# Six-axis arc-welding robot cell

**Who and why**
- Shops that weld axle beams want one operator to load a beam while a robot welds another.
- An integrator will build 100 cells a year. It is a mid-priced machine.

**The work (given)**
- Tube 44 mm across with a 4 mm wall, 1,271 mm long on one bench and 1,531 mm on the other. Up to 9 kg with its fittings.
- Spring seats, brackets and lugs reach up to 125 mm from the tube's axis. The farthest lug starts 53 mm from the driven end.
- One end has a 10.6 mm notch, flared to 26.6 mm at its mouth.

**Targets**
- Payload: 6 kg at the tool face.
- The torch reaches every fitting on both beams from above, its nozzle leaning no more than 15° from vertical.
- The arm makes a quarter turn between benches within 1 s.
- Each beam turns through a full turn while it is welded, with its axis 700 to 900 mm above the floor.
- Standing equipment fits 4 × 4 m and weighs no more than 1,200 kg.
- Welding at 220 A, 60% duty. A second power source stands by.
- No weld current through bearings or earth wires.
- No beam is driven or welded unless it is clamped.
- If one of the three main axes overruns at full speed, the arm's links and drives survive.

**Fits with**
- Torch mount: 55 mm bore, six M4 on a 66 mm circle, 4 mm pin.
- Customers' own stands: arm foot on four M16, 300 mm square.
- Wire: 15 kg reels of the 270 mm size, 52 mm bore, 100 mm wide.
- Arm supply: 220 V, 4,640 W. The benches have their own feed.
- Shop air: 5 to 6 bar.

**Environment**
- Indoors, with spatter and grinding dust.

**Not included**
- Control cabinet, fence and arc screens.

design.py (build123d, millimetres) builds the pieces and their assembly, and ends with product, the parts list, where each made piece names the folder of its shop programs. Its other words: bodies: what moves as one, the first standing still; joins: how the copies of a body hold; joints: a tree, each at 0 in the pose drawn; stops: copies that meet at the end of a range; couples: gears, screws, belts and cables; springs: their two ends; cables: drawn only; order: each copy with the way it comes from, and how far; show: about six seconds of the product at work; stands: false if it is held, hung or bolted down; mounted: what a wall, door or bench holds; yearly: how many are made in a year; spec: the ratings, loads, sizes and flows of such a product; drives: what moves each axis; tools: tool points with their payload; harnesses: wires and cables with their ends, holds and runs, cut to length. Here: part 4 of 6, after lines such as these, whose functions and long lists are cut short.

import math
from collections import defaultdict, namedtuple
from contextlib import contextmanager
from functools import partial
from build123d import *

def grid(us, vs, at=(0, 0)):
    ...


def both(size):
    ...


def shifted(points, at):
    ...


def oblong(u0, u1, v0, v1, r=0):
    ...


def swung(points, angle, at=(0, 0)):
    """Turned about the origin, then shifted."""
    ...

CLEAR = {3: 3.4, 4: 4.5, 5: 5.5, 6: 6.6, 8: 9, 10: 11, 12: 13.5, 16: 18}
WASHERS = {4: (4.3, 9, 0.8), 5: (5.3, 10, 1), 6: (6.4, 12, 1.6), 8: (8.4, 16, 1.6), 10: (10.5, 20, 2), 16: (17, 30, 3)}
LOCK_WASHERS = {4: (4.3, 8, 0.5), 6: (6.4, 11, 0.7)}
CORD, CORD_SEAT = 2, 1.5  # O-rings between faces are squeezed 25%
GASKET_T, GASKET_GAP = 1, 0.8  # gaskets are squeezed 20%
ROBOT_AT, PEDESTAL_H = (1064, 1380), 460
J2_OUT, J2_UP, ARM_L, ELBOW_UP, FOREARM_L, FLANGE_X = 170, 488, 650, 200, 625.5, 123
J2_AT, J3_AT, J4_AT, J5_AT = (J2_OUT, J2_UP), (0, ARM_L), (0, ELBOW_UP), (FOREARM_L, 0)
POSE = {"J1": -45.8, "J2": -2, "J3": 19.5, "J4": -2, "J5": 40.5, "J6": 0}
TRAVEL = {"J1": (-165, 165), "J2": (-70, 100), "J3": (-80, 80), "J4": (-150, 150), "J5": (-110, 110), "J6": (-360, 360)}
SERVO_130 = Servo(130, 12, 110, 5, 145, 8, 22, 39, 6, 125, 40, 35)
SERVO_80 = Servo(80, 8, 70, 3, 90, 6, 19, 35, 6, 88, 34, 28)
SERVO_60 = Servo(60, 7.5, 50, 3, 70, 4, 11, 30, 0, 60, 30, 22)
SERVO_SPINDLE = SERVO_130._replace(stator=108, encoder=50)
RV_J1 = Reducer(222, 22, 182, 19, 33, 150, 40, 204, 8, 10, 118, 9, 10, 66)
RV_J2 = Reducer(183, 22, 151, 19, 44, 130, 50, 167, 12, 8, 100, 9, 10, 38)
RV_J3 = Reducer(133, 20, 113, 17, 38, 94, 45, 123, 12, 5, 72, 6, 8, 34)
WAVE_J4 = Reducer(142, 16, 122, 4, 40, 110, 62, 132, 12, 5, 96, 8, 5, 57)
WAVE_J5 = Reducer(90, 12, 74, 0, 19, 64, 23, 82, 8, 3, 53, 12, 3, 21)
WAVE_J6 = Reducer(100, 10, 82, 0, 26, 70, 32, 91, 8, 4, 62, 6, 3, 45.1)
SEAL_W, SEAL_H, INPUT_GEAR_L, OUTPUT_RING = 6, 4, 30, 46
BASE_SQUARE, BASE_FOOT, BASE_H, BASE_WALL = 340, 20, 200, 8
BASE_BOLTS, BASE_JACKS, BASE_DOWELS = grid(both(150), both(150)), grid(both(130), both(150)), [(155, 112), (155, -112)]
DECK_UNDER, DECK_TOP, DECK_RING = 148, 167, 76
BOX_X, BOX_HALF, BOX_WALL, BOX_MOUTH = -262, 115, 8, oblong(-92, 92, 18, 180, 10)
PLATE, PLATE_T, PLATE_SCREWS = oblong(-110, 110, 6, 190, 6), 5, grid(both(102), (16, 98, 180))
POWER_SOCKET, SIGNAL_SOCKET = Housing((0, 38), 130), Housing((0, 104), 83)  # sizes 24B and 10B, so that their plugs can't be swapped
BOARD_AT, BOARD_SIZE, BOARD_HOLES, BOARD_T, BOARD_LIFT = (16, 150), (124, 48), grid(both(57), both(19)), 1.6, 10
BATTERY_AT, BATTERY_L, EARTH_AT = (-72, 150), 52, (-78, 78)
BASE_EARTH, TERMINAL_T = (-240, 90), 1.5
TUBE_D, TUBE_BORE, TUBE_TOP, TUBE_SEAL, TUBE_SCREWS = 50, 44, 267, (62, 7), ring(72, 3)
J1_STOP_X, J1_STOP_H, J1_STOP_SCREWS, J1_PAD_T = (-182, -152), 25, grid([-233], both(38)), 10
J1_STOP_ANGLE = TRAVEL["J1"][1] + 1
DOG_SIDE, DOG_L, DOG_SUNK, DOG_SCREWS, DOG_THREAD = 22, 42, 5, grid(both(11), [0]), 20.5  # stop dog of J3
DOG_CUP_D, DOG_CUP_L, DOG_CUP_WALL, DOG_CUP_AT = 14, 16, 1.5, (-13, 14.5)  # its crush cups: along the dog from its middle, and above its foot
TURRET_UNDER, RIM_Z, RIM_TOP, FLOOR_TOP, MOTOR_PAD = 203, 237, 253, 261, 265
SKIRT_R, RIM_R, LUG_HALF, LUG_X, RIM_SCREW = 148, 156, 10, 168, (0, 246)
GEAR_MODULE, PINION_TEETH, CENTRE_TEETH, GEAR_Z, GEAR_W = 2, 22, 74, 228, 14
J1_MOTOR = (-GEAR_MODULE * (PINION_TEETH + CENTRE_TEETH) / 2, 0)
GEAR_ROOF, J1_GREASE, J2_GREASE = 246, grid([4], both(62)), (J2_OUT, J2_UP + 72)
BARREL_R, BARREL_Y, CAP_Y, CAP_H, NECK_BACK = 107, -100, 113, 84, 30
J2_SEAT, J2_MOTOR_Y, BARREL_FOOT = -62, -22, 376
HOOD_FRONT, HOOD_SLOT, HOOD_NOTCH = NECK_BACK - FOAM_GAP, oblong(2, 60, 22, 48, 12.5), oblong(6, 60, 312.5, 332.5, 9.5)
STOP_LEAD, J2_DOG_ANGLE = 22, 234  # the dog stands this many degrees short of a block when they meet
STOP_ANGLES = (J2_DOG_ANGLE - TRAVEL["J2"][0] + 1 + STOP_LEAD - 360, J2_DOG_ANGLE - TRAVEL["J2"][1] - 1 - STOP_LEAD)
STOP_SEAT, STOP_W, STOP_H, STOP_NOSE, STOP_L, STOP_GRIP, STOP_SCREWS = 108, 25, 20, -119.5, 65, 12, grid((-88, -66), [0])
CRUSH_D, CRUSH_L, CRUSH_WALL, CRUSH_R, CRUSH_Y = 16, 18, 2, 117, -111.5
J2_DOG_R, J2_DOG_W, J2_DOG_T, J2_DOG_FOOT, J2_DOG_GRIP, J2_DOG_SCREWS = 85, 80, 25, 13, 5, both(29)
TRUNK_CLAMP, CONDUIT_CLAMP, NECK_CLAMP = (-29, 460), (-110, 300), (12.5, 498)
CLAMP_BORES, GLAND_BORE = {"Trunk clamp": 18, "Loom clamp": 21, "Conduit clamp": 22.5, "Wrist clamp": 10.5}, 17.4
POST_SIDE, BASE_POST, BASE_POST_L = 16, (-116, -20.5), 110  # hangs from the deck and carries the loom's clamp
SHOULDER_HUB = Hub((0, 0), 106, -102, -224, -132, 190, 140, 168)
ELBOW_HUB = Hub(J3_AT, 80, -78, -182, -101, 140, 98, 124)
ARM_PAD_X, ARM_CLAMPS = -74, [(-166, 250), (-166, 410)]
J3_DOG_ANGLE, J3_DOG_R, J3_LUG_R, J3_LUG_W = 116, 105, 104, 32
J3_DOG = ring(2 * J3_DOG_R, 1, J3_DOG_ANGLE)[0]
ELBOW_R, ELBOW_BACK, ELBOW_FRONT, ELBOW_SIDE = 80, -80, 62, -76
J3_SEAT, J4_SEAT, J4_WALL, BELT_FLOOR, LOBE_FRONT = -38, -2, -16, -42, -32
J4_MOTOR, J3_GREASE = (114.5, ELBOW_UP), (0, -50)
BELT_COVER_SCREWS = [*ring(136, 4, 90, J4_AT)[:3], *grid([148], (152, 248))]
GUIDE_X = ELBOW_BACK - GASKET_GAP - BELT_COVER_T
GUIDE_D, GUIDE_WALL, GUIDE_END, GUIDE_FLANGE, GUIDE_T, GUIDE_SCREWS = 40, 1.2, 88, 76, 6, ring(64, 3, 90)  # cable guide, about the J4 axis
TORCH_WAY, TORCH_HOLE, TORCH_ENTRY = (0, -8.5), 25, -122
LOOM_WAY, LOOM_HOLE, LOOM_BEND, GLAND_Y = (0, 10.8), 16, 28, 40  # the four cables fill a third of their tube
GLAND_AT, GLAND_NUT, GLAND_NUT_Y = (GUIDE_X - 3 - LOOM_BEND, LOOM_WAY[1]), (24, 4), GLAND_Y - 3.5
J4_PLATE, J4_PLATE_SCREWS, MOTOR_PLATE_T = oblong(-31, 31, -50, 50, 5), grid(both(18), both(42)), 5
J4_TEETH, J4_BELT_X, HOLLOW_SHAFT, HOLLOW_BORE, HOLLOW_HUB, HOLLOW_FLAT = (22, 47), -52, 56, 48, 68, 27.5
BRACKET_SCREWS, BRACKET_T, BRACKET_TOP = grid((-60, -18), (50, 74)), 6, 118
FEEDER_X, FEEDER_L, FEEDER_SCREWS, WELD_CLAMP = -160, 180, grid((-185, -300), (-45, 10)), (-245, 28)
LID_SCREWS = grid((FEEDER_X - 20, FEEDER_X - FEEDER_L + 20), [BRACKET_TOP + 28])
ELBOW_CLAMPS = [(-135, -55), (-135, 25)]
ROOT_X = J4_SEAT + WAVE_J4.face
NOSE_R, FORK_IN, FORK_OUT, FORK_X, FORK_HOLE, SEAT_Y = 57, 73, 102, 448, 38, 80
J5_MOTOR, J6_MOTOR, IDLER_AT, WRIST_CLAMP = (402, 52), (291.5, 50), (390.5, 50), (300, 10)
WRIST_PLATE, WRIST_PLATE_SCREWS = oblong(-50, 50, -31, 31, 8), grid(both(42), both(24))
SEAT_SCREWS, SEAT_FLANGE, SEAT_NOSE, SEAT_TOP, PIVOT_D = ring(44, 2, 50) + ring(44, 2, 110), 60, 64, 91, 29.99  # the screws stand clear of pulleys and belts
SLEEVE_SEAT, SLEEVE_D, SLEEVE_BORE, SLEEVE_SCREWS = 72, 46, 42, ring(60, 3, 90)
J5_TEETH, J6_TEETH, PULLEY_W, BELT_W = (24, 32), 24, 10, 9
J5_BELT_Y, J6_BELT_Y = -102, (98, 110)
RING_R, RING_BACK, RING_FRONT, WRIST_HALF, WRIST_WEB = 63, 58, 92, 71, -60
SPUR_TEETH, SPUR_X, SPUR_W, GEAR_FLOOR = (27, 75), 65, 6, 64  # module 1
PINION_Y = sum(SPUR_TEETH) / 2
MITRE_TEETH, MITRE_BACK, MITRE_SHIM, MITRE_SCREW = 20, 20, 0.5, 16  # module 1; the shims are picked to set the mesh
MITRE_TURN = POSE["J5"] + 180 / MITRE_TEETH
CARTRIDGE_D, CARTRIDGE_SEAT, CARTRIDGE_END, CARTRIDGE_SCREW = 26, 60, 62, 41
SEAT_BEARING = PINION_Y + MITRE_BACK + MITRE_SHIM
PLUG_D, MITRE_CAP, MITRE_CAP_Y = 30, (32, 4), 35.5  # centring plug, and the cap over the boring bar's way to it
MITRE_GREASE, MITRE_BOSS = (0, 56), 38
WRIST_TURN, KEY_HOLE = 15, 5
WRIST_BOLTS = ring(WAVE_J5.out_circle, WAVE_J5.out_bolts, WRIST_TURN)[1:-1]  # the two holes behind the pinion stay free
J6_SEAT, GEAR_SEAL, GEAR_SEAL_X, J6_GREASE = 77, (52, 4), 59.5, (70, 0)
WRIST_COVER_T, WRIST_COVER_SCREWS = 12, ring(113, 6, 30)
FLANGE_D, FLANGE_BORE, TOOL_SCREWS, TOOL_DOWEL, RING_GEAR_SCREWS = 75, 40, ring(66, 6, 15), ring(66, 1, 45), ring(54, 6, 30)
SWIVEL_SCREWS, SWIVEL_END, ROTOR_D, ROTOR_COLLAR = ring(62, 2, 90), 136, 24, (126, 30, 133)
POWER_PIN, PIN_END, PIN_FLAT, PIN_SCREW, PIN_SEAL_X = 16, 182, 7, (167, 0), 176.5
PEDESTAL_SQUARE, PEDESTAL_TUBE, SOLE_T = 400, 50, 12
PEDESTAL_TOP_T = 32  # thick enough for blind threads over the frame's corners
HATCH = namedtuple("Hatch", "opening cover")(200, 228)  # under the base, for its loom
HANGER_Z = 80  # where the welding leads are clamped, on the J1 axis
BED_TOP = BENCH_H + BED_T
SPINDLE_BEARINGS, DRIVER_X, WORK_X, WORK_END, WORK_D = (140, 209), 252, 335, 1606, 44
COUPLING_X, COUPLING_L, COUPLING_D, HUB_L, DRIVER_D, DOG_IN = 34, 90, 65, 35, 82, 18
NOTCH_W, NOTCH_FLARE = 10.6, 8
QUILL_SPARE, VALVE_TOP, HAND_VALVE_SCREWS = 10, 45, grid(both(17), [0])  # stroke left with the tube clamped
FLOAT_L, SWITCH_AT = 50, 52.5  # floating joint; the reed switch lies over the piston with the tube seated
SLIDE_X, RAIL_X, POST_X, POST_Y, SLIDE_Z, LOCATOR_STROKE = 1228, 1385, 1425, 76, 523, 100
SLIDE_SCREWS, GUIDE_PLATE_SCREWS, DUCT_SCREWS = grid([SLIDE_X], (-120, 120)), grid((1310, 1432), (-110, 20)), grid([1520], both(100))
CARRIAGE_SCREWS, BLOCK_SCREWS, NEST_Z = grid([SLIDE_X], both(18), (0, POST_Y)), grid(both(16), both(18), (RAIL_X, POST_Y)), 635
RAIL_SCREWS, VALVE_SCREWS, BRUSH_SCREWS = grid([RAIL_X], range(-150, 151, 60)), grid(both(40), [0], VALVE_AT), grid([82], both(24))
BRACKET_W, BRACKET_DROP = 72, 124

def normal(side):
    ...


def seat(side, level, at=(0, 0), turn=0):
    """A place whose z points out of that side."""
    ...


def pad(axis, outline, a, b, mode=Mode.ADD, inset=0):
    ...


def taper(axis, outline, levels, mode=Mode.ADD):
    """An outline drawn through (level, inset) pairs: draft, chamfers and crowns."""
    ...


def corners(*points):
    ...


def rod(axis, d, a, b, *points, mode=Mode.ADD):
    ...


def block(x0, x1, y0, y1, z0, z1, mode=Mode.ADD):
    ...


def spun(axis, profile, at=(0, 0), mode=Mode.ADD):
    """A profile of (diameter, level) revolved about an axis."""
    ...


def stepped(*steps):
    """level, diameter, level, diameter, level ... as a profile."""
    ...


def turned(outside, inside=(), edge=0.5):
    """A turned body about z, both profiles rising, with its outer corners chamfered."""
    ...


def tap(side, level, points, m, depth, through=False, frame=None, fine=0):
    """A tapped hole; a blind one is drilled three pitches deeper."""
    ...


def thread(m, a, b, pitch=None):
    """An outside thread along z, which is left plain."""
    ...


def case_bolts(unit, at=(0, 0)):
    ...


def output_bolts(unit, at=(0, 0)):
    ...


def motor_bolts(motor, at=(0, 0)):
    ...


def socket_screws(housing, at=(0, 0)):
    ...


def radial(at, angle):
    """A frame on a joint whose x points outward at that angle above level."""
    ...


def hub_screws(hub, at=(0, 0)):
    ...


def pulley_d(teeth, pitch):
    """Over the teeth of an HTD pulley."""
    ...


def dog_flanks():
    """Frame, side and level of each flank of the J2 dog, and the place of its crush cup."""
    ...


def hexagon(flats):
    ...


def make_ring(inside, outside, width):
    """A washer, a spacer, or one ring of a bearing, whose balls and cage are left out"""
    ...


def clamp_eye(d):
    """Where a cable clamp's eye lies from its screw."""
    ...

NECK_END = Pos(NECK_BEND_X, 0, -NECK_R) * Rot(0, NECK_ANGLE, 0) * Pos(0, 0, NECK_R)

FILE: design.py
def make_floating_joint():
    """Takes up 1 of offset between rod and quill; its ball is left out"""
    with BuildPart() as joint:
        turned(stepped(-22, 16, 10, 41, FLOAT_L - 14), edge=1)
        pad("Z", hexagon(24), 0, FLOAT_L)  # for a spanner on the stud and one on the socket
        thread(16, -22, 0, 1.5)
        tap("+Z", FLOAT_L, [(0, 0)], 16, 25, fine=1.5)
    return joint.part


def make_hand_valve():
    with BuildPart() as valve:
        pad("Z", oblong(-31, 31, -44, 14, 5), 0, 30)
        spun("Z", [(0, 30), (46, 30), (28, 62), (0, 62)], (0, -19))
        rod("Z", CLEAR[5], 0, 22, *HAND_VALVE_SCREWS, mode=Mode.SUBTRACT)
        rod("Z", 10, 22, 62, *HAND_VALVE_SCREWS, mode=Mode.SUBTRACT)
    return valve.part


def make_valve_knob():
    with BuildPart() as knob:
        taper("Z", [(0, -19, 16), (0, -48, 9)], [(62, 0), (78, 0), (83, 4)])
    return knob.part


def make_rodless_barrel():
    with BuildPart() as barrel:
        block(-24, 24, -150, 250, 0, 30)
        for x in both(15):
            block(x - 2, x + 2, -135, 235, 27, 30, Mode.SUBTRACT)
        block(-7, 7, POST_Y - 35, POST_Y + 35 + LOCATOR_STROKE, 16, 30, Mode.SUBTRACT)
        block(-11, 11, POST_Y - 35, POST_Y + 35 + LOCATOR_STROKE, 14, 24, Mode.SUBTRACT)
        rod("Z", CLEAR[6], 0, 6, *shifted(SLIDE_SCREWS, (-SLIDE_X, 0)), mode=Mode.SUBTRACT)
        rod("Z", 11, 6, 30, *shifted(SLIDE_SCREWS, (-SLIDE_X, 0)), mode=Mode.SUBTRACT)
    return barrel.part


def make_rodless_carriage():
    with BuildPart() as carriage:
        block(-10.95, 10.95, POST_Y - 35, POST_Y + 35, 14.05, 23.95)
        block(-6.95, 6.95, POST_Y - 35, POST_Y + 35, 23, 31)
        block(-20, 20, POST_Y - 35, POST_Y + 35, 30.5, SLIDE_Z - BED_TOP)
        tap("+Z", SLIDE_Z - BED_TOP, shifted(CARRIAGE_SCREWS, (-SLIDE_X, 0)), 5, 10)
    return carriage.part


def rail_section(play=0):
    right = [(10 + play, -play), (10 + play, 7), (7 + play, 9.5), (10 + play, 12), (10 + play, 17.5 + play)]
    return corners(*right, *((-x, z) for x, z in right[::-1]))


def make_guide_rail():
    with BuildPart() as rail:
        pad("Y", rail_section(), -170, 220)
        rod("Z", CLEAR[5], 0, 9, *shifted(RAIL_SCREWS, (-RAIL_X, 0)), mode=Mode.SUBTRACT)
        rod("Z", 9.5, 9, 18, *shifted(RAIL_SCREWS, (-RAIL_X, 0)), mode=Mode.SUBTRACT)
    return rail.part


def make_guide_block():
    with BuildPart() as carriage:
        block(-22, 22, POST_Y - 38, POST_Y + 38, 4.5, 30)
        pad("Y", rail_section(0.04), POST_Y - 38, POST_Y + 38, Mode.SUBTRACT)
        tap("+Z", 30, shifted(BLOCK_SCREWS, (-RAIL_X, 0)), 5, 6.5)
    return carriage.part


def make_cable_duct():
    with BuildPart() as duct:
        pad("Y", corners((-36, 0), (36, 0), (30, 14, 4), (-30, 14, 4)), -196, 150)
        block(-30, 30, -196, 150, 3, 15, Mode.SUBTRACT)
        rod("Z", CLEAR[6], 0, 3, *((0, y) for _, y in DUCT_SCREWS), mode=Mode.SUBTRACT)
        rod("Z", 12, 14, 19, *((0, y) for _, y in DUCT_SCREWS), mode=Mode.SUBTRACT)
    return duct.part


def make_valve_unit():
    """Hangs under the bench top"""
    with BuildPart() as valves:
        pad("Z", oblong(-50, 50, -20, 20, 4), 0, 4)
        pad("Z", oblong(-30, 30, -40, 40, 4), 0, 110)
        rod("Z", CLEAR[6], 0, 4, *grid(both(40), [0]), mode=Mode.SUBTRACT)
    return valves.part


# ======== The work, and the setter's tools. Fittings lie about the tube's axis, x.
def make_work_tube(bench):
    with BuildPart() as tube:
        add(make_ring(WORK_D - 8, WORK_D, WORK_END + bench.tail - WORK_X))
        flank = [(NOTCH_W / 2 + NOTCH_FLARE, 0), (NOTCH_W / 2, DOG_IN - 3), (NOTCH_W / 2, DOG_IN + 7)]
        pad("Y", corners(*flank, *((-x, z) for x, z in flank[::-1])), 0, WORK_D, Mode.SUBTRACT)  # driving notch, flared to turn the tube home from 25 degrees off
    return tube.part


def make_spring_seat():
    with BuildPart() as dish:
        spun("Z", [(0, 14), (96, 14), (120, 24), (120, 28), (86, 32), (78, 50), (66, 56), (0, 56)])
        spun("Z", [(0, 10), (80, 10), (72, 48), (62, 53), (0, 53)], mode=Mode.SUBTRACT)
        rod("X", WORK_D, -70, 70, mode=Mode.SUBTRACT)
    return dish.part


def make_axle_bracket():
    cheek = corners((-30, -12, 4), (-42, -58, 8), (10, 18 - BRACKET_DROP, 18), (44, -70, 10), (30, -12, 4))
    with BuildPart() as bracket:
        pad("X", cheek, *both(BRACKET_W / 2 - 0.05))
        pad("X", shifted(cheek, (4, 2)), -32, 32, Mode.SUBTRACT, -1)
        rod("X", WORK_D, -40, 40, mode=Mode.SUBTRACT)
        rod("X", 14, -40, 40, (10, -100), mode=Mode.SUBTRACT)
    return bracket.part


def make_damper_lug():
    with BuildPart() as lug:
        pad("X", corners((-24, -2, 3), (-52, -62, 16), (12, -20, 3)), -2, 2)
        rod("X", WORK_D, -2, 2, mode=Mode.SUBTRACT)
        rod("X", 12, -2, 2, (-52, -62), mode=Mode.SUBTRACT)
    return lug.part


def make_spanner():
    with BuildPart() as spanner:
        pad("Z", [(-120, 0, 8), (120, 0, 10)], 0, 6)
        rod("Z", 34, 0, 8, (-120, 0))
        rod("Z", 44, 0, 7, (120, 0))
        rod("Z", 21, 0, 8, (-120, 0), mode=Mode.SUBTRACT)
        pad("Z", [(120, 0, 9), (150, 8, 9)], 0, 8, Mode.SUBTRACT)
    return spanner.part


def make_gauge_frame():
    with BuildPart() as gauge:
        pad("Y", oblong(-70, 70, 0, 118, 3), -11, 11)
        rod("Y", 108, -11, -6, (4, 59), mode=Mode.SUBTRACT)
    return gauge.part


def make_gauge_dial():
    with BuildPart() as dial:
        rod("Y", 108, -12, -6, (4, 59))
        rod("Y", 62, -12, -6, (4, 59), mode=Mode.SUBTRACT)
        pad("X", oblong(-16, -6, 51, 67, 4), -30, 38)  # vial
        for angle in range(0, 360, 10):
            pad("Y", swung(oblong(46, 52, -0.3, 0.3), angle, (4, 59)), -12, -11.7, Mode.SUBTRACT)  # ticks
    return dial.part


# ======== Parts list
RED, BLACK, SLATE, CHARCOAL, WHITE, BLUE = "#d3203f paint", "#18191b paint", "#30333d paint", "#2e2e32 paint", "#dedfdd paint", "#2f68ad paint"
STEEL, C45, A356 = "mild steel S235", "steel C45", "aluminium A356"
PIECES = {}


def made(material, finish, *names, **more):
    PIECES.update({name: {"folder": name.lower().replace(" ", "_"), "material": material, "finish": finish, **more} for name in names})


def bought(what, *parts, **more):
    """parts: (name, finish, grams)."""
    PIECES.update({name: {"bought": what, "finish": finish, "grams": grams, **more} for name, finish, grams in parts})


made("cast iron", BLACK, "Base")
made("cast iron", WHITE, "Tailstock body")
made("ductile iron", RED, "Turret")
made(A356, RED, "Lower arm", "Elbow", "Forearm", "Wrist")
made(A356, SLATE, "Left forearm cover", "Right forearm cover")
made(A356, "#1d1f24 paint", "Shoulder cap", "Turret hood")
made("ABS", "#dcdcda plastic", "Spool guard")
made(STEEL, RED, "Shoulder hub cover", "Elbow hub cover", "Belt cover")
made(STEEL, BLACK, "Feeder bracket", "Spool stay", "Conduit arm", "Quill cap", "Cylinder plate")
made("structural steel S355", BLACK, "J1 stop", "J2 dog", "Stop dog")
made(C45, BLACK, "Stop block")
made(STEEL, "zinc steel", "Connector plate", "Base loom post", "J4 motor plate", "Wrist motor plate", "Guide plate", "Crush cup", "J3 crush cup")
made(STEEL, "blackened steel", "Locator slide", "Locator post", "Locator nest", "End stop")
made(STEEL, CHARCOAL, "Pedestal leg", "Pedestal rail", "Pedestal sole", "Pedestal top", "Lead hanger", "Hatch cover", "Stand sole", "Stand post", "Stand top", "Bench leg", "Bench post", "Near long rail", "Far long rail",
     "Near cross rail", "Far cross rail", "Leg plate", "Near bench top", "Far bench top", "Shim pad", "Height block")
made(STEEL, SLATE, "Near bed plate", "Far bed plate", "Foot plate", "Upright", "Gusset", "Riser web", "Riser top", "Rest foot", "Rest post", "Setting foot", "Setting blade")
made(C45, "#555865 paint", "Spindle housing", "Gearbox flange")
made(C45, "steel", "Cable tube", "Bearing seat", "Idler shaft", "J6 input shaft", "Pulley spacer", "Pinion cartridge", "Spindle", "Bearing spacer", "Outer spacer", "Driver hub", "Work driver", "Quill", "Tail arbor", "Tail cup",
     "Pinion spacer", "Centring plug", "Tail inner spacer", "Tail outer spacer")
made(C45, "blackened steel", "Tool flange", "Nest plunger")
made("spring steel", "zinc steel", "Nest spring")
made("alloy steel 42CrMo4", "steel", "J1 pinion", "J6 pinion", "Ring gear")
made("aluminium 6061-T6", "aluminium", "Hollow pulley")
made("aluminium 6061-T6", BLACK, "Wrist cover")
made("acetal (POM)", "white plastic", "Bore sleeve")
made("PA12", "black plastic", "Cable guide")
made("rubber NBR", "black rubber", "Connector gasket", "Shoulder hub gasket", "Elbow hub gasket", "Belt gasket", "Forearm gasket", "Hatch gasket", "Cap gasket", "Wrist gasket")
made("rubber NBR", "black rubber", "J1 buffer")  # 90 Shore A
made("foam", "black rubber", "Hood seal")
made("phenolic laminate", "#2b2622 plastic", "Insulator", "Nest tray", "Rest head", "Locator fence")
made("FR4", "green plastic", "Encoder board")

SERVOS = {"Servo 130": (SERVO_130, "1.5 kW 7.2 N m", 9000), "Servo 80": (SERVO_80, "750 W 2.4 N m", 3100), "Servo 60": (SERVO_60, "200 W 0.64 N m, 6000 rpm at most", 1300),
          "Spindle servo": (SERVO_SPINDLE, "1.5 kW 6 N m", 8500)}
SERVO_PARTS = {"stator": 0.55, "rotor": 0.22, "brake": 0.18, "encoder": 0.05}
for name, (motor, rating, grams) in SERVOS.items():
    bought(f"AC servo motor 220 V {rating}, {motor.frame} frame, shaft {motor.shaft} x {motor.reach}, with 24 V brake and 17-bit absolute encoder",
           *((f"{name} {part}", "steel" if part == "rotor" else "#232326 paint", round(grams * share)) for part, share in SERVO_PARTS.items()))
bought("hollow cycloidal reducer RV-50C, 32.54:1, 490 N m", ("J1 reducer case", "steel", 5200), ("J1 reducer output", "steel", 7400), ("J1 reducer seal", "black rubber", 30), ("J1 reducer input", "steel", 1900))
bought("cycloidal reducer RV-60N, 121:1, 600 N m", ("J2 reducer case", "steel", 3400), ("J2 reducer output", "steel", 5400), ("J2 reducer seal", "black rubber", 25), ("J2 reducer input", "steel", 230))
bought("cycloidal reducer RV-25N, 81:1, 245 N m", ("J3 reducer case", "steel", 1500), ("J3 reducer output", "steel", 2300), ("J3 reducer seal", "black rubber", 18), ("J3 reducer input", "steel", 190))
bought("hollow strain wave reducer size 32, 50:1, bore 48, with crossed-roller bearing", ("J4 reducer case", "steel", 950), ("J4 reducer output", "steel", 1750), ("J4 reducer seal", "black rubber", 20), ("J4 reducer input", "steel", 420))
bought("strain wave reducer size 20, 50:1, with crossed-roller bearing", ("J5 reducer case", "steel", 290), ("J5 reducer output", "steel", 400), ("J5 reducer seal", "black rubber", 10), ("J5 reducer input", "steel", 60))
bought("sealed large-bore strain wave reducer size 25, 30:1, bore 40, 15 N m rated and 25 peak, with crossed-roller bearing",
       ("J6 reducer case", "steel", 400), ("J6 reducer output", "steel", 440), ("J6 reducer seal", "black rubber", 10), ("J6 reducer input", "steel", 250))
bought("planetary gearbox 120 frame, 40:1, 230 N m, long shaft", ("Gearbox case", "#d9d0ae paint", 4200), ("Gearbox adapter", "#232326 paint", 1600), ("Gearbox output", "steel", 1400), ("Gearbox input", "steel", 650))
bought("jaw coupling size 28, 65 x 90, 160 N m, bores 25 and 22, keyed", ("Gearbox hub", "steel", 760), ("Coupling spider", "#a03a30 plastic", 45), ("Spindle hub", "steel", 790))
BEARINGS = {"608": (8, 22, 7), "6203": (17, 40, 12), "6205": (25, 52, 15), "6806": (30, 42, 7), "6813": (65, 85, 10)}
for name, what, grams in (("608", "ball bearing 8 x 22 x 7 (608-2RS C3)", 12), ("6203", "BEARING 6203", 65), ("6205", "BEARING 6205", 128), ("6806", "ball bearing 30 x 42 x 7 (6806-2RS)", 24),
                          ("6813", "ball bearing 65 x 85 x 10 (6813)", 128)):
    bought(what, (f"Bearing {name} inner", "steel", 0.35 * grams), (f"Bearing {name} outer", "steel", 0.65 * grams))
bought("oil seal 50 x 62 x 7 NBR", ("Tube seal", "black rubber", 8), material="rubber NBR")
bought("oil seal 45 x 52 x 4 NBR", ("Gear seal", "black rubber", 4), material="rubber NBR")
bought("sealing cap 32 x 4, steel in NBR", ("Mitre cap", "black rubber", 3), material="rubber NBR")
for joint, unit in (("J1", RV_J1), ("J2", RV_J2), ("J3", RV_J3)):
    PIECES[f"{joint} O-ring"] = {"bought": f"ORING {unit.body - 3}x2"}
PULLEYS = {"J4 motor pulley": (J4_TEETH[0], 5, 11, 4), "J5 motor pulley": (J5_TEETH[0], 3, 11, 3), "J5 input pulley": (J5_TEETH[1], 3, 11, 4, False),
           "J6 motor pulley": (J6_TEETH, 3, 11, 3), "Idler pulley": (J6_TEETH, 3, 8, 4), "J6 driven pulley": (J6_TEETH, 3, 8, 4, False, 2)}
for name, (teeth, pitch, shaft, *_) in PULLEYS.items():
    bought(f"timing pulley HTD {pitch}M, {teeth} teeth, bored {shaft} to order", (name, "steel", round(0.005 * (teeth * pitch) ** 2)), material=C45)
for name, size in (("J4 belt", "405-5M"), ("J5 belt", "543-3M"), ("J6 first belt", "270-3M"), ("J6 second belt", "552-3M")):
    bought(f"timing belt HTD {size}-9", (name, "black rubber", 14), material="rubber CR")
bought("mitre gear, module 1, 20 teeth, case-hardened, bore 8", ("Mitre gear", "steel", 18))
bought("grease plug M8 with bonded seal", ("Grease plug", "zinc steel", 6))
bought("shim ring 8 x 12, 0.2 to 0.8 thick", ("Mitre shim", "steel", 0.3))
bought("wave spring for a 52 bearing, 3.5 free, 170 N at 2", ("Wave spring", "blackened steel", 2), material="spring steel", flexible=True)
bought("insulating shoulder bush M6 x 10, glass-epoxy laminate", ("Insulating bush", "#8a8f5a plastic", 0.7))
bought("flat pot magnet 20 x 6, SmCo, 90 N", ("Nest magnet", "zinc steel", 14))
bought("ball oiler DIN 3410 F, 8", ("Ball oiler", "brass", 2))
bought("floating joint M16 x 1.5 for a 63 cylinder", ("Floating joint", "zinc steel", 300))
for m in LOCK_WASHERS:
    bought(f"serrated lock washer DIN 6798 A, M{m}", (f"Lock washer M{m}", "zinc steel", m * m / 100))
bought("parallel key DIN 6885 6 x 6 x 32", ("Coupling key", "steel", 7))
bought("parallel key DIN 6885 10 x 8 x 32", ("Driver key", "steel", 19))
bought("shim ring DIN 988 25 x 32 x 2", ("Shim ring", "steel", 5))
bought("ribbed cable grommet for a 44 bore", ("Tube grommet", "black rubber", 5), material="rubber NBR")
bought("membrane cable grommet for a 38 bore", ("Fork grommet", "black rubber", 5), material="rubber NBR")
bought("membrane cable grommet for a 25 bore", ("Guide grommet", "black rubber", 3), material="rubber NBR")
bought("conduit gland M20 x 1.5 for conduit 13", ("Loom gland", "black plastic", 14))
bought("gland lock nut M20 x 1.5, nickel-plated brass", ("Gland nut", "chrome", 6))
bought("membrane cable grommet for a 38 hole in sheet", ("Hatch grommet", "black rubber", 5), material="rubber NBR")
bought("open-ended grommet 21 for a 9 wall", ("Edge trim", "black rubber", 6), material="rubber EPDM")
bought("open-ended grommet 15 for a 5 wall", ("Side trim", "black rubber", 3), material="rubber EPDM")
for name, d in CLAMP_BORES.items():
    bought(f"hinged cable clamp {d}, rubber lined", (name, "black plastic", 6))
bought("cable tie mount 19 x 19, for epoxy", ("Tie mount", "black plastic", 1))
bought("brass spacer 3.2 x 6 x 10", ("Board spacer", "brass", 1.7))
bought("levelling foot M20 x 130, pad 110", ("Levelling foot", "zinc steel", 1100))
bought("heavy-duty panel socket size 24B, modular, 8 crimp pins 40 A and 32 of 16 A, 400 V", ("Power socket", "#8b8d90 paint", 380))
bought("heavy-duty EMC panel socket size 10B, 42 crimp pins 10 A 250 V", ("Signal socket", "#8b8d90 paint", 190))
bought("lithium cell ER14505 3.6 V, primary, in a panel holder with screw cap and leads", ("Encoder battery", "black plastic", 34))
bought("robot MIG torch 350 A, 22 degree neck, with collision sensor", ("Collision sensor", "#22242b paint", 900), ("Torch body", "#77787a paint", 450), ("Torch neck", BLACK, 130), ("Torch tip", "brass", 50), ("Torch nozzle", "chrome", 70))
bought("torch swivel 350 A for a hollow wrist, with rotary current contact, gas seal and two signal slip rings",
       ("Torch swivel", "black plastic", 220), ("Swivel rotor", "brass", 160), ("Swivel seal", "black rubber", 0.2))
PIECES["Swivel seal"]["material"] = "rubber FKM"
bought("robot wire feeder 24 V 80 W, four rolls, with gas valve", ("Feeder body", "#565a66 plastic", 4800), ("Feeder lid", "#d8473f plastic", 1200))
bought("spool hub 52 with drag brake", ("Spool axle", "blackened steel", 650), ("Spool hub", "black plastic", 220))
bought("hand nut M48 x 2 for a spool hub", ("Spool nut", "black plastic", 40))
bought("welding wire ER70S-6 1.2 mm, 15 kg on a 270 reel", ("Spool reel", "black plastic", 650), ("Wire coil", "#8a6248 copper", 15000))
bought("wire conduit coupling M12", ("Conduit coupling", "black plastic", 40))
bought("sprung earth brush 400 A in an insulated holder", ("Earth brush", "brass", 550))
bought("MIG power source 350 A, 3 x 380 V", ("Welder case", "#cf2a27 paint", 30000), ("Welder front", "#26262a plastic", 5000), ("Welder panel", "#d9d9de plastic", 1000), ("Welder plinth", BLACK, 5000),
       *((f"Welder {hand} side", "#5b5b5d paint", 2000) for hand in ("left", "right")))
bought("pneumatic torch cleaning station, 24 V valves", ("Cleaner housing", BLUE, 9000), ("Cleaner cylinder", "aluminium", 1200), ("Cleaner reamer", BLACK, 2000), ("Cleaner sprayer", "#3a3a3c plastic", 200),
       ("Cleaner hoses", "#9a9da3 plastic", 120))
bought("air cylinder 63 x 75, through bolts, with reed switch, and a pressure switch in its rear cap", ("Cylinder barrel", "aluminium", 1300), ("Cylinder rod", "chrome", 470), ("Cylinder switch", "black plastic", 5),
       ("Pressure switch", "black plastic", 40))
bought("rotary hand valve 4/3 G1/4", ("Hand valve", "#c4c4c6 paint", 380), ("Valve knob", "black plastic", 25))
bought("rodless air cylinder 25 x 100, with reed switch", ("Rodless barrel", "aluminium", 1100), ("Rodless carriage", "aluminium", 200))
bought("ball rail guide size 20, 390 long", ("Guide rail", "steel", 850), ("Guide block", "#2f8f6f paint", 300))
bought("cable tray 72 x 18, 346 long", ("Cable duct", "#a3aaa8 paint", 300))
bought("air regulator with check valve and 5/2 solenoid valve 24 V", ("Valve unit", "#8b8d90 paint", 700))
bought("the customer's beam, 44 x 4 with its fittings tacked on", ("Near work tube", "#5c5656 steel", 5000), ("Far work tube", "#5c5656 steel", 6000),
       ("Spring seat", "#8e8e90 steel", 450), ("Axle bracket", "#8e8e90 steel", 600), ("Damper lug", "#8e8e90 steel", 70), prop=True)
bought("combination spanner 19", ("Spanner", "chrome", 190), prop=True)
bought("dial protractor level", ("Gauge frame", "#33332f paint", 700), ("Gauge dial", "#6b5a45 paint", 100), prop=True)


# ======== Putting it together. Each call places copies, gives them to a body, and adds a step to the order.
PLACES, BODIES, JOINS, ORDER, JOINTS, STOPS, SPRINGS = defaultdict(list), defaultdict(list, frame=[]), [], [[]], [], [], []
FASTENERS = {"Screw": "ISO4762", "Button screw": "ISO7380", "Bolt": "ISO4017", "Set screw": "ISO4026"}
UP = (0, 0, 1)


def point(place, *at):
    return [round(v, 3) for v in (place * Pos(*at)).position]


def way(place, *along):
    return [round(v, 6) for v in (place * Pos(*along)).position - place.position]


def copy(piece, place, body):
    PLACES[piece].append(place)
    BODIES[body].append(f"{piece}-{len(PLACES[piece])}")
    return BODIES[body][-1]


def step(names, comes, travel=None, **more):
    ORDER[-1].append({"put": names, **(more or {"from": comes, "travel": travel or 250})})
    return names


def put(piece, body, *places, hand=1, comes=None, travel=None, **more):
    """Copies that come in against their own z, or along it if hand is -1."""
    return step([copy(piece, place, body) for place in places], comes or way(places[0], 0, 0, hand), travel, **more)


def put_unit(place, *parts, hand=1, comes=None, travel=None):
    """The (piece, body, lift) parts of one bought unit."""
    return step([copy(piece, place * Pos(0, 0, *(lift or [0])), body) for piece, body, *lift in parts], comes or way(place, 0, 0, hand), travel)


@contextmanager
def aside(name, comes, travel=None, **more):
    ORDER.append([])
    yield
    steps = ORDER.pop()
    ORDER[-1].append({"group": name, "steps": steps})
    step(["@" + name], comes, travel, **more)


def join(how, first, *others):
    JOINS.extend([first, other, how] for other in others)


def seats(link, side, level, points, turn=0):
    return [link * seat(side, level, at, turn) for at in points]


def screws(m, length, body, link, side, level, points=((0, 0),), kind="Screw", travel=None, washers=False, **more):
    """Cap screws are class 12.9. Every screw and nut but the earth screws goes in with medium thread locker."""
    if washers:
        PIECES[f"Washer M{m}"] = {"bought": f"ISO7089 M{m}"}
        put(f"Washer M{m}", body, *seats(link, side, level, points), travel=travel or length + 20, **more)
        level += WASHERS[m][2] * sum(normal(side))
    name = f"{kind} M{m}x{length}"
    PIECES[name] = {"bought": f"{FASTENERS[kind]} M{m}x{length}"}
    return put(name, body, *seats(link, side, level, points), travel=travel or length + 20, **more)


def bolts(m, length, link, level, points, **more):
    """Hexagon bolts on washers, from above."""
    return screws(m, length, "frame", link, "+Z", level, points, "Bolt", washers=True, **more)


def o_ring(inside, body, link, side, level, at=(0, 0)):
    """Laid in the recess of that face."""
    PIECES[f"O-ring {inside}"] = {"bought": f"ORING {inside}x{CORD}"}
    put(f"O-ring {inside}", body, link * seat(side, level, at) * Pos(0, 0, -CORD_SEAT / 2))


def nuts(name, standard, body, *places, **more):
    PIECES[name] = {"bought": standard}
    return put(name, body, *places, **more)


def bearing(size, place, inner, outer, hand=1):
    return put_unit(place, (f"Bearing {size} inner", inner), (f"Bearing {size} outer", outer), hand=hand)


def hinge(name, on, moves, place, **more):
    JOINTS.append({"name": name, "type": "hinge", "on": on, "moves": moves, "at": point(place, 0, 0, 0), "axis": way(place, 0, 0, 1), **more})


def servo(name, place, body, rotor):
    return put_unit(place, *((f"{name} {part}", rotor if part == "rotor" else body) for part in SERVO_PARTS), hand=-1)


def bolt_motor(motor, length, place, body):
    screws(motor.bolt, length, body, place, "-Z", -motor.flange, motor_bolts(motor))


def reducer(joint, unit, place, case, output, *more, hand=1):
    parts = (f"{joint} reducer case", case), (f"{joint} reducer output", output), (f"{joint} reducer seal", case, unit.nose - SEAL_W)
    if f"{joint} O-ring" not in PIECES:
        return put_unit(place, *parts, *more, hand=hand)
    with aside(f"{joint} reducer", way(place, 0, 0, hand)):
        put_unit(place, *parts, *more)
        put(f"{joint} O-ring", case, place * Pos(0, 0, -unit.back / 2), hand=-1)


def pulley(name, body, place):
    teeth, pitch, shaft, m, *_ = PULLEYS[name]
    flat = {8: 3.5, 11: 4.5}[shaft]
    length = max(size for size in (3, 4, 5, 8) if flat + size < pulley_d(teeth, pitch) / 2 - 0.4 * pitch)
    put(name, body, place)
    screws(m, length, body, place, "+X", flat + length, kind="Set screw")


def belt_motor(joint, place, body, mount, mount_screws, hand, turn=0):
    """A 200 W motor with its plate and pulley; the plate is screwed on from the side that it comes from."""
    motor = place * Rot(0, 0, turn)
    with aside(f"{joint} motor", UP, path=[way(place, 0, 0, 200)] if hand > 0 else [way(place, 0, 0, -50), way(place, 200, 0, 0)]):
        servo("Servo 60", motor, body, f"{joint} rotor")
        put(mount, body, place)
        bolt_motor(SERVO_60, 12, motor, body)
        pulley(f"{joint} motor pulley", f"{joint} rotor", motor * Pos(0, 0, PULLEY_OUT[joint]))
    screws(4, 12, body, place, "+Z" if hand > 0 else "-Z", MOTOR_PLATE_T * (hand > 0), mount_screws, travel=160)
    return motor


def clamp(piece, body, place, length=12, **more):
    """Gives the hold that it makes for a loom. length: of its screw, or 0 if it goes on a stud."""
    name, (x, z) = put(piece, body, place, **more)[0], clamp_eye(CLAMP_BORES[piece])
    if length:
        screws(6, length, body, place, "+Z", 4)
    return {"by": name, "at": point(place, x, 0, z), "along": way(place, 0, 1, 0)}


def earth_screws(m, length, link, side, level, points):
    """Each clamps a ring lug onto bare metal, under a serrated washer."""
    out = sum(normal(side))
    put(f"Lock washer M{m}", "frame", *seats(link, side, level + out * TERMINAL_T, points), travel=30)
    return screws(m, length, "frame", link, side, level + out * (TERMINAL_T + LOCK_WASHERS[m][2]), points)


def dowels(name, size, body, host, *places):
    PIECES[name] = {"bought": f"ISO2338 {size}"}
    join("press", host, *put(name, body, *places, travel=50))


def stop_dog(name, body, place):
    """place: the floor of its pocket; a crush cup is screwed to each flank, at the -x end."""
    with aside(name, way(place, 0, 0, 1), 60):
        put("Stop dog", body, place * Pos(DOG_L / 2, 0, DOG_SIDE / 2) * Rot(0, -90, 0))
        for side, y in zip(("-Y", "+Y"), both(DOG_SIDE / 2)):
            put("J3 crush cup", body, cup := place * seat(side, y, DOG_CUP_AT), travel=40)
            screws(4, 6, body, cup, "+Z", DOG_CUP_WALL, kind="Button screw")
    screws(10, 40, body, place, "+Z", DOG_SIDE, DOG_SCREWS)


def mitre_gear(body, place):
    """Shim and gear slip on last, so the mesh is set without moving a bearing."""
    put("Mitre shim", body, place * Pos(0, 0, MITRE_BACK), hand=-1)
    with aside(f"{body} mitre", way(place, 0, 0, -1)):
        put("Mitre gear", body, place)
        screws(4, 4, body, place, "+X", 7.5, [(0, MITRE_SCREW)], "Set screw")


BASE = Pos(*ROBOT_AT, PEDESTAL_H) * Rot(0, 0, -90)
TURRET = BASE * Rot(0, 0, POSE["J1"])

ARM = TURRET * Pos(J2_OUT, 0, J2_UP) * Rot(0, POSE["J2"], 0)
ELBOW = ARM * Pos(0, 0, ARM_L) * Rot(0, POSE["J3"], 0)
FOREARM = ELBOW * Pos(0, 0, ELBOW_UP) * Rot(POSE["J4"], 0, 0)
WRIST = FOREARM * Pos(FOREARM_L, 0, 0) * Rot(0, POSE["J5"], 0)
FLANGE = WRIST * Rot(POSE["J6"], 0, 0)
PULLEY_OUT = {"J4": LOBE_FRONT + MOTOR_PLATE_T - J4_BELT_X, "J5": -J5_BELT_Y - SEAT_Y, "J6": J6_BELT_Y[0] - SEAT_Y}
# The ranges are the bare arm's; in this cell the controller's zones keep it off the cleaner and the benches.
LINKS = ["frame", "turret", "lower arm", "elbow", "forearm", "wrist", "flange"]
for k, (joint, link, side) in enumerate(zip(POSE, (TURRET * Pos(0, 0, BASE_H), ARM, ELBOW, FOREARM, WRIST, FLANGE), ("+Z", "+Y", "+Y", "+X", "+Y", "+X"))):
    hinge(joint, LINKS[k], LINKS[k + 1], link * seat(side, 0), range=[end - POSE[joint] for end in TRAVEL[joint]])

# ---- Pedestal: MIG fillet welds
FLOOR = BASE * Pos(0, 0, -PEDESTAL_H)
SIDES, LEG_AT = [FLOOR * Rot(0, 0, 90 * k) for k in range(4)], (PEDESTAL_SQUARE - PEDESTAL_TUBE) / 2
soles = put("Pedestal sole", "frame", *(side * Pos(LEG_AT, LEG_AT) for side in SIDES))
legs = put("Pedestal leg", "frame", *(side * Pos(LEG_AT, LEG_AT, SOLE_T) for side in SIDES))
for z in (135, PEDESTAL_H - PEDESTAL_TOP_T - PEDESTAL_TUBE / 2):
    rails = [put("Pedestal rail", "frame", side * seat("+X", PEDESTAL_TUBE / 2 - LEG_AT, (LEG_AT, z)), comes=UP, travel=400)[0] for side in SIDES]
    for k, rail in enumerate(rails):
        join("weld", rail, legs[k], legs[(k + 1) % 4])
for sole, leg in zip(soles, legs):
    join("weld", sole, leg)
EYE_OUT, EYE_UP = clamp_eye(CLAMP_BORES["Loom clamp"])
join("weld", "Pedestal rail-2", *put("Lead hanger", "frame", FLOOR * seat("-Y", EYE_UP + 8), comes=way(FLOOR, 1, 0, 0), travel=60))
join("weld", *put("Pedestal top", "frame", BASE * Pos(0, 0, -PEDESTAL_TOP_T)), *legs, *rails)

# ---- Base and turret
J1_UNIT, J2_UNIT, J3_UNIT = TURRET * seat("-Z", TURRET_UNDER), TURRET * seat("-Y", J2_SEAT, J2_AT), ELBOW * seat("-Y", J3_SEAT)
MOTORS = {"J1": TURRET * seat("-Z", MOTOR_PAD, J1_MOTOR, -90), "J2": TURRET * seat("-Y", J2_MOTOR_Y, J2_AT, 180), "J3": ELBOW * seat("-Y", 0, turn=90)}
CENTRE_GEAR, PANEL = TURRET * Pos(0, 0, GEAR_Z), BASE * seat("+X", BOX_X - GASKET_GAP - PLATE_T)
BOARD = PANEL * Pos(*BOARD_AT, PLATE_T + BOARD_LIFT)
dowels("Dowel", "10x30", "frame", "Pedestal top-1", *seats(BASE, "+Z", -14, BASE_DOWELS))
with aside("base", UP):
    put("Base", "frame", BASE)
    POST_END = DECK_UNDER + 2 - BASE_POST_L
    put("Base loom post", "frame", BASE * seat("+Z", POST_END, BASE_POST), hand=-1)
    screws(6, 30, "frame", BASE, "+Z", DECK_TOP, [BASE_POST])
    CLAMPS = {"base": clamp("Trunk clamp", "frame", BASE * seat("-Z", POST_END, BASE_POST, -90))}
    with aside("J1 stop", UP):
        put("J1 stop", "frame", BASE * Pos(0, 0, BASE_H))
        for hand, side in ((1, "-Y"), (-1, "+Y")):
            join("glue", "J1 stop-1", *put("J1 buffer", "frame", BASE * Rot(0, 0, hand * J1_STOP_ANGLE) * seat(side, hand * (LUG_HALF + J1_PAD_T), (LUG_X - 3, BASE_H + 14))))
    screws(12, 45, "frame", BASE, "+Z", BASE_H + J1_STOP_H, J1_STOP_SCREWS)
    o_ring(DECK_RING, "frame", BASE, "+Z", TURRET_UNDER - RV_J1.face)
    with aside("turret", UP):
        put("Turret", "turret", TURRET)
        join("press", "Turret-1", *put("Tube seal", "turret", TURRET * Pos(0, 0, GEAR_ROOF + 10.5), hand=-1))
        with aside("centre gear", (0, 0, -1)):  # it stands on the press bed, and the bearing is pressed on by its inner ring
            put("J1 reducer input", "J1 input", CENTRE_GEAR)
            inner, outer = bearing("6813", TURRET * Pos(0, 0, GEAR_ROOF), "J1 input", "turret")
            join("press", "J1 reducer input-1", inner)
        join("glue", "Turret-1", outer)  # anaerobic retaining compound, oil-tolerant and of medium strength, so nothing is pressed through the balls
        reducer("J1", RV_J1, J1_UNIT, "turret", "frame")
        screws(10, 40, "turret", J1_UNIT, "+Z", RV_J1.thick, case_bolts(RV_J1))
    screws(10, 35, "frame", BASE, "-Z", DECK_UNDER, output_bolts(RV_J1))
    o_ring(TUBE_D + 2, "frame", BASE, "-Z", DECK_UNDER)
    put("Cable tube", "frame", BASE * Pos(0, 0, DECK_UNDER), hand=-1)
    screws(5, 12, "frame", BASE, "-Z", DECK_UNDER - 5, TUBE_SCREWS)
    for side, level in (("-Z", DECK_UNDER - 5), ("+Z", TUBE_TOP)):
        join("press", "Cable tube-1", *put("Tube grommet", "frame", BASE * seat(side, level), travel=60))
for k, y in enumerate(both(300)):
    bolts(16, 40, BASE, BASE_FOOT, BASE_BOLTS[k::2], path=[[0, 0, 60], way(BASE, 0, y, 0)])
EARTH_STUDS = {"base": earth_screws(6, 12, BASE, "+Z", BASE_H, [BASE_EARTH])}
put("Grease plug", "turret", *seats(TURRET, "+Z", FLOOR_TOP, J1_GREASE))
put("Grease plug", "turret", TURRET * seat("+Y", J2_MOTOR_Y, J2_GREASE))
screws(6, 10, "turret", TURRET, "+X", RIM_R, [RIM_SCREW], "Button screw")  # blanks an accessory hole
join("glue", "Turret-1", *put("Hood seal", "turret", TURRET * seat("+X", HOOD_FRONT), path=[way(TURRET, -10, 0, 0), [0, 0, 350]]))
for name, piece, at, turn in (("trunk", "Trunk clamp", TRUNK_CLAMP, 0), ("turret", "Conduit clamp", CONDUIT_CLAMP, -90), ("neck", "Loom clamp", NECK_CLAMP, 0)):
    CLAMPS[name] = clamp(piece, "turret", TURRET * seat("-X", NECK_BACK, at, turn))
o_ring(SERVO_130.pilot, "turret", MOTORS["J1"], "-Z", 0)
with aside("J1 motor", UP):
    servo("Servo 130", MOTORS["J1"], "turret", "J1 rotor")
    place = TURRET * seat("+Z", GEAR_Z - 1, J1_MOTOR, 90)
    put("J1 pinion", "J1 rotor", place, hand=-1)
    screws(5, 8, "J1 rotor", place, "+Y", 19, [(0, 23)], "Set screw")
bolt_motor(SERVO_130, 20, MOTORS["J1"], "turret")


def coaxial_motor(joint, name, body, length):
    """The motor of J2 or J3, with the reducer's input gear on its shaft."""
    motor, place = SERVOS[name][0], MOTORS[joint]
    o_ring(motor.pilot, body, place, "-Z", 0)
    with aside(f"{joint} motor", way(place, 0, 0, -1)):
        servo(name, place, body, f"{joint} rotor")
        put(f"{joint} reducer input", f"{joint} rotor", place)
        screws(5, 40, f"{joint} rotor", place, "+Z", motor.reach + INPUT_GEAR_L)
    bolt_motor(motor, length, place, body)


# ---- Shoulder, lower arm and elbow
reducer("J2", RV_J2, J2_UNIT, "turret", "lower arm")
screws(8, 35, "turret", J2_UNIT, "+Z", RV_J2.thick, case_bolts(RV_J2))
coaxial_motor("J2", "Servo 130", "turret", 20)
with aside("lower arm", way(ARM, 0, -1, 0), 150):
    put("Lower arm", "lower arm", ARM)
    place = ARM * seat("-Y", SHOULDER_HUB.inner, turn=J2_DOG_ANGLE - 90)
    put("J2 dog", "lower arm", place, comes=way(place, 0, 1, 0), travel=60)
    screws(10, 20, "lower arm", place, "+Y", J2_DOG_R + J2_DOG_GRIP, grid(J2_DOG_SCREWS, [J2_DOG_T / 2]))
    for frame, side, level, at in dog_flanks():
        put("Crush cup", "lower arm", cup := place * frame * seat(side, level, at), travel=40)
        screws(4, 8, "lower arm", cup, "+Z", CRUSH_WALL, kind="Button screw")
    o_ring(OUTPUT_RING, "lower arm", ARM, "+Y", J2_SEAT - RV_J2.face)
    o_ring(OUTPUT_RING, "lower arm", ARM, "+Y", J3_SEAT - RV_J3.face, J3_AT)
    put("Grease plug", "lower arm", *(ARM * seat("-Y", hub.floor, hub.at) for hub in (SHOULDER_HUB, ELBOW_HUB)))
screws(10, 40, "lower arm", ARM, "-Y", SHOULDER_HUB.floor, output_bolts(RV_J2), washers=True)
for angle in STOP_ANGLES:
    place = TURRET * radial(J2_AT, angle) * seat("+X", STOP_SEAT)
    put("Stop block", "turret", place * seat("+X", STOP_NOSE, (0, STOP_H / 2)), comes=way(place, 0, 0, 1), travel=100)
    screws(10, 25, "turret", place, "+Z", STOP_GRIP, STOP_SCREWS)
with aside("elbow", way(ELBOW, 0, 1, 0)):
    put("Elbow", "elbow", ELBOW)
    stop_dog("J3 dog", "elbow", ELBOW * seat("-Y", ELBOW_SIDE + DOG_SUNK, J3_DOG, J3_DOG_ANGLE))
    put("Grease plug", "elbow", ELBOW * seat("+Y", 0, J3_GREASE))
    reducer("J3", RV_J3, J3_UNIT, "elbow", "lower arm")
    screws(5, 30, "elbow", J3_UNIT, "+Z", RV_J3.thick, case_bolts(RV_J3))
    coaxial_motor("J3", "Servo 80", "elbow", 20)
screws(8, 35, "lower arm", ARM, "-Y", ELBOW_HUB.floor, output_bolts(RV_J3, J3_AT), washers=True)
for name, hub in (("Shoulder", SHOULDER_HUB), ("Elbow", ELBOW_HUB)):
    put(f"{name} hub gasket", "lower arm", ARM * seat("-Y", hub.outer, hub.at))
    put(f"{name} hub cover", "lower arm", ARM * seat("-Y", hub.outer - GASKET_GAP, hub.at))
    screws(4, 8, "lower arm", ARM, "-Y", hub.outer - GASKET_GAP - 2, hub_screws(hub, hub.at), "Button screw")


def bearing_seat(name, at, shaft, body, turn=0):
    """A bearing seat in the left cheek. Each bearing is pressed by its inner ring, against the shaft's collar, and slides into the seat."""
    place = FOREARM * seat("+Y", SEAT_BEARING, at, turn)
    with aside(name, way(FOREARM, 0, 1, 0)):
        put("Bearing seat", "forearm", FOREARM * seat("+Y", SEAT_Y, at))
        with aside(f"{name} shaft", way(FOREARM, 0, -1, 0)):
            journal = put(shaft, body, place)[0]
            join("press", journal, bearing("608", place, body, "forearm", -1)[0])
        join("press", journal, bearing("608", FOREARM * seat("+Y", SEAT_TOP - 7, at), body, "forearm")[0])
        if turn:
            mitre_gear(body, FOREARM * seat("+Y", PINION_Y, at, turn))
    screws(4, 12, "forearm", FOREARM, "+Y", SEAT_Y + 6, shifted(SEAT_SCREWS, at), washers=True)


# ---- Forearm and wrist
J4_UNIT, J5_UNIT, J6_UNIT = FOREARM * seat("-X", ROOT_X), FOREARM * seat("+Y", -SEAT_Y - WAVE_J5.thick, J5_AT), WRIST * seat("+X", J6_SEAT)
PINION = WRIST * seat("+X", 0, (PINION_Y, 0))
with aside("forearm", way(FOREARM, 1, 0, 0)):
    put("Forearm", "forearm", FOREARM)
    screws(6, 20, "forearm", FOREARM, "-Y", -SEAT_Y, [WRIST_CLAMP])
    by_hand_hole = [way(FOREARM, 0, 16, 0), way(FOREARM, 0, 0, 50), way(FOREARM, 0, -200, 0)]
    CLAMPS["forearm"] = clamp("Wrist clamp", "forearm", FOREARM * seat("+Y", -FORK_IN, WRIST_CLAMP, 90), 0, path=by_hand_hole)
    nuts("Nut M6", "ISO4032 M6", "forearm", FOREARM * seat("+Y", 4 - FORK_IN, WRIST_CLAMP), path=by_hand_hole)
    join("press", "Forearm-1", *put("Fork grommet", "forearm", FOREARM * seat("+X", FORK_X)))
    with aside("wrist", way(WRIST, 1, 0, 0)):
        put("Wrist", "wrist", WRIST)
        join("press", "Wrist-1", *put("Centring plug", "wrist", WRIST * seat("-Y", WRIST_WEB), path=[way(WRIST, 0, 30, 0), way(WRIST, -100, 0, 0)]))
        join("press", "Wrist-1", *put("Mitre cap", "wrist", WRIST * seat("+Y", MITRE_CAP_Y)))
        with aside("pinion shaft", way(WRIST, 1, 0, 0)):
            put("Pinion cartridge", "wrist", PINION)
            with aside("pinion", way(WRIST, 1, 0, 0)):  # each bearing is pressed by its inner ring, the second against the spacer
                put("J6 pinion", "J6 pinion", PINION)
                rings = bearing("608", PINION * Pos(0, 0, CARTRIDGE_END - 7), "J6 pinion", "wrist", -1)
                put("Pinion spacer", "J6 pinion", PINION * Pos(0, 0, MITRE_BACK + MITRE_SHIM + 7), hand=-1)
            join("glue", "Pinion cartridge-1", rings[1])  # this outer ring locates the shaft, and the other floats
            rings = rings + bearing("608", PINION * Pos(0, 0, MITRE_BACK + MITRE_SHIM), "J6 pinion", "wrist", -1)
            join("press", "J6 pinion-1", *rings[::2])
            mitre_gear("J6 pinion", PINION)
        screws(5, 12, "wrist", WRIST, "+Z", 20, [(CARTRIDGE_SCREW, PINION_Y)])
        join("press", "Wrist-1", *put("Gear seal", "wrist", WRIST * seat("+X", GEAR_SEAL_X)))
        with aside("J6 reducer", way(WRIST, 1, 0, 0)):
            reducer("J6", WAVE_J6, J6_UNIT, "wrist", "flange", ("J6 reducer input", "J6 generator"))
            put("Ring gear", "J6 generator", WRIST * seat("+X", SPUR_X), hand=-1)
            screws(3, 8, "J6 generator", WRIST, "-X", SPUR_X + 3.2, RING_GEAR_SCREWS)
        screws(4, 20, "wrist", J6_UNIT, "+Z", WAVE_J6.thick, case_bolts(WAVE_J6))
        put("Wrist gasket", "wrist", WRIST * seat("+X", RING_FRONT))
        put("Wrist cover", "wrist", WRIST * seat("+X", RING_FRONT + GASKET_GAP))
        screws(4, 16, "wrist", WRIST, "+X", RING_FRONT + GASKET_GAP + WRIST_COVER_T - 5, WRIST_COVER_SCREWS)
        for side, hand in (("-Z", -1), ("+Z", 1)):
            put("Grease plug", "wrist", WRIST * seat(side, hand * (RING_R - 2), J6_GREASE), WRIST * seat(side, hand * MITRE_BOSS, MITRE_GREASE))
        put("Tool flange", "flange", FLANGE * seat("+X", FLANGE_X))
        screws(3, 16, "flange", FLANGE, "+X", FLANGE_X - 4, output_bolts(WAVE_J6))
        dowels("Tool dowel", "4x12", "flange", "Tool flange-1", *seats(FLANGE, "+X", FLANGE_X - 7, TOOL_DOWEL))
        inner, outer = bearing("6806", WRIST * seat("+Y", SEAT_NOSE), "forearm", "wrist")
        join("press", "Wrist-1", outer)
    reducer("J5", WAVE_J5, J5_UNIT, "forearm", "wrist", ("J5 reducer input", "J5 input"), hand=-1)
    screws(3, 18, "forearm", J5_UNIT, "-Z", 0, case_bolts(WAVE_J5))
    screws(3, 16, "wrist", WRIST, "+Y", WRIST_WEB, WRIST_BOLTS)
    bearing_seat("pivot", J5_AT, "J6 input shaft", "J6 input", MITRE_TURN)
    bearing_seat("idler", IDLER_AT, "Idler shaft", "J6 idler")
    MOTORS["J5"] = belt_motor("J5", FOREARM * seat("-Y", -SEAT_Y, J5_MOTOR), "forearm", "Wrist motor plate", WRIST_PLATE_SCREWS, 1, 180)
    MOTORS["J6"] = belt_motor("J6", FOREARM * seat("+Y", SEAT_Y, J6_MOTOR), "forearm", "Wrist motor plate", WRIST_PLATE_SCREWS, 1, 180)
    pulley("J5 input pulley", "J5 input", FOREARM * seat("-Y", J5_BELT_Y, J5_AT))
    put("J5 belt", "forearm", FOREARM * seat("-Y", J5_BELT_Y), in_place="wound")  # the belts are endless, and slip on over the wheel that has no flanges
    pulley("J6 driven pulley", "J6 idler", FOREARM * seat("+Y", J6_BELT_Y[0], IDLER_AT))
    put("J6 first belt", "forearm", FOREARM * seat("-Y", J6_BELT_Y[0]), in_place="wound")
    pulley("Idler pulley", "J6 idler", FOREARM * seat("+Y", J6_BELT_Y[1], IDLER_AT))
    put("Pulley spacer", "J6 input", FOREARM * seat("+Y", SEAT_TOP, J5_AT))
    pulley("J6 driven pulley", "J6 input", FOREARM * seat("+Y", J6_BELT_Y[1], J5_AT, MITRE_TURN))
    put("J6 second belt", "forearm", FOREARM * seat("-Y", J6_BELT_Y[1]), in_place="wound")
    put("Bore sleeve", "forearm", FOREARM * seat("-X", SLEEVE_SEAT, turn=180))
    screws(3, 8, "forearm", FOREARM, "-X", SLEEVE_SEAT - 3, SLEEVE_SCREWS)
    reducer("J4", WAVE_J4, J4_UNIT, "forearm", "elbow", ("J4 reducer input", "J4 input"))
    screws(5, 25, "forearm", J4_UNIT, "+Z", WAVE_J4.thick, case_bolts(WAVE_J4))
    place = FOREARM * seat("+X", J4_BELT_X)
    put("Hollow pulley", "J4 input", place, hand=-1)
    for side in ("+X", "+Y"):
        screws(5, 6, "J4 input", place, side, HOLLOW_FLAT + 6, [(0, 33)], "Set screw")
screws(5, 25, "elbow", ELBOW, "-X", J4_WALL, output_bolts(WAVE_J4, J4_AT))
MOTORS["J4"] = belt_motor("J4", ELBOW * seat("-X", LOBE_FRONT + MOTOR_PLATE_T, J4_MOTOR), "elbow", "J4 motor plate", J4_PLATE_SCREWS, -1, 90)
put("J4 belt", "elbow", ELBOW * seat("+X", J4_BELT_X), in_place="wound")
put("Belt gasket", "elbow", ELBOW * seat("+X", ELBOW_BACK - GASKET_T), hand=-1)
put("Belt cover", "elbow", ELBOW * seat("+X", GUIDE_X), hand=-1)
screws(4, 10, "elbow", ELBOW, "-X", GUIDE_X, BELT_COVER_SCREWS, "Button screw")
GUIDE = ELBOW * Pos(0, *J4_AT)
GLAND = GUIDE * seat("+Y", GLAND_Y, GLAND_AT)
put("Cable guide", "elbow", GUIDE, comes=way(GUIDE, -1, 0, 0))
screws(4, 10, "elbow", GUIDE, "-X", GUIDE_X - GUIDE_T, GUIDE_SCREWS, "Button screw", travel=70)
join("press", "Cable guide-1", *put("Guide grommet", "elbow", GUIDE * seat("-X", TORCH_ENTRY, TORCH_WAY), travel=40))
put("Gland nut", "elbow", GUIDE * seat("-Y", GLAND_NUT_Y, GLAND_AT, 30), comes=way(GUIDE, 0, 0, 1), travel=40)
CLAMPS["gland"] = {"by": put("Loom gland", "elbow", GLAND, travel=40)[0], "at": point(GLAND, 0, 0, 12), "along": way(GLAND, 0, 0, 1)}
# The reducers' outputs stand turned with the links that they are bolted to.
for joint, hand in (("J1", 1), ("J2", -1), ("J3", 1), ("J4", 1), ("J5", 1), ("J6", 1)):
    PLACES[f"{joint} reducer output"][0] *= Rot(0, 0, hand * POSE[joint] + WRIST_TURN * (joint == "J5"))

# ---- Torch and feeder
put_unit(WRIST, ("Torch swivel", "wrist"), comes=way(WRIST, -1, 0, 0)).extend((copy("Swivel rotor", FLANGE, "flange"), copy("Swivel seal", FLANGE * seat("+X", PIN_SEAL_X), "flange")))
put_unit(FLANGE, ("Collision sensor", "flange"), ("Torch body", "flange"), ("Torch neck", "flange"), comes=way(FLANGE, 1, 0, 0)).extend(
    copy(piece, FLANGE * NECK_END, "flange") for piece in ("Torch tip", "Torch nozzle"))
screws(4, 16, "flange", FLANGE, "+X", FLANGE_X + 8, TOOL_SCREWS, travel=200)
screws(6, 16, "flange", FLANGE, "-Y", -PIN_FLAT - 16, [PIN_SCREW], "Set screw")
screws(3, 8, "wrist", WRIST, "-X", RING_BACK - 3, SWIVEL_SCREWS)  # last, once the torch has centred the swivel
put("Feeder bracket", "elbow", ELBOW * Pos(ELBOW_BACK - BRACKET_T - 8, 0, BRACKET_TOP) * Rot(180, 0, 0), comes=way(ELBOW, -1, 0, 0))
screws(8, 20, "elbow", ELBOW, "-X", ELBOW_BACK - BRACKET_T, BRACKET_SCREWS)
put_unit(ELBOW, ("Feeder body", "elbow"), ("Feeder lid", "elbow"))
screws(6, 12, "elbow", ELBOW, "-Z", BRACKET_TOP - BRACKET_T, FEEDER_SCREWS)
screws(5, 20, "elbow", ELBOW, "+Y", 5, LID_SCREWS, travel=100)

# ---- Cable clamps, then the covers
CLAMPS["pedestal"] = clamp("Loom clamp", "frame", FLOOR * seat("-Y", EYE_UP, (-EYE_OUT, HANGER_Z)))
CLAMPS.update({f"arm{k}": clamp("Conduit clamp", "lower arm", ARM * seat("-X", ARM_PAD_X, at, 180)) for k, at in enumerate(ARM_CLAMPS, 1)})
CLAMPS.update({f"elbow{k}": clamp("Conduit clamp", "elbow", ELBOW * seat("-Z", BRACKET_TOP - BRACKET_T, at), 10) for k, at in enumerate(ELBOW_CLAMPS, 1)})
CLAMPS["bracket"] = clamp("Loom clamp", "elbow", ELBOW * seat("-Z", BRACKET_TOP - BRACKET_T, WELD_CLAMP, -90), 10)
LAST_CLAMP_SCREW = BODIES["elbow"][-1]
# The loom's contacts and plugs go in while the connector plate is held off the box.
put("Connector gasket", "frame", BASE * seat("+X", BOX_X - GASKET_T), hand=-1)
with aside("connector plate", way(PANEL, 0, 0, -1)):
    put("Connector plate", "frame", PANEL)
    screws(3, 20, "frame", PANEL, "-Z", 0, shifted(BOARD_HOLES, BOARD_AT))
    for piece, socket in (("Power socket", POWER_SOCKET), ("Signal socket", SIGNAL_SOCKET)):
        put(piece, "frame", PANEL * seat("-Z", 0, socket.at))
        screws(4, 8, "frame", PANEL, "-Z", -4, socket_screws(socket, socket.at))
    EARTH_SCREW = earth_screws(4, 8, PANEL, "+Z", PLATE_T, [EARTH_AT])[0]
    put("Encoder battery", "frame", PANEL * seat("-Z", 0, BATTERY_AT))
    nuts("Panel nut M20", "ISO4035 M20x1.5", "frame", PANEL * seat("+Z", PLATE_T, BATTERY_AT))
    put("Board spacer", "frame", *seats(BOARD, "+Z", -BOARD_LIFT, BOARD_HOLES))
    put("Encoder board", "frame", BOARD)
    nuts("Nut M3", "ISO4032 M3", "frame", *seats(BOARD, "+Z", BOARD_T, BOARD_HOLES))
screws(5, 12, "frame", PANEL, "-Z", 0, PLATE_SCREWS, "Button screw")
put("Hatch gasket", "frame", BASE * seat("-Z", -PEDESTAL_TOP_T), path=[[0, 0, -120], [400, 0, 0]])
put("Hatch cover", "frame", BASE * seat("-Z", -PEDESTAL_TOP_T - GASKET_GAP), path=[[0, 0, -120], [400, 0, 0]])
screws(4, 8, "frame", BASE, "-Z", -PEDESTAL_TOP_T - GASKET_GAP - 2, hub_screws(HATCH), "Button screw")
join("snap", "Hatch cover-1", *put("Hatch grommet", "frame", BASE * seat("-Z", -PEDESTAL_TOP_T - GASKET_GAP - 2), travel=60))
put("Cap gasket", "turret", TURRET * seat("-Y", CAP_Y + GASKET_T), hand=-1, travel=90)
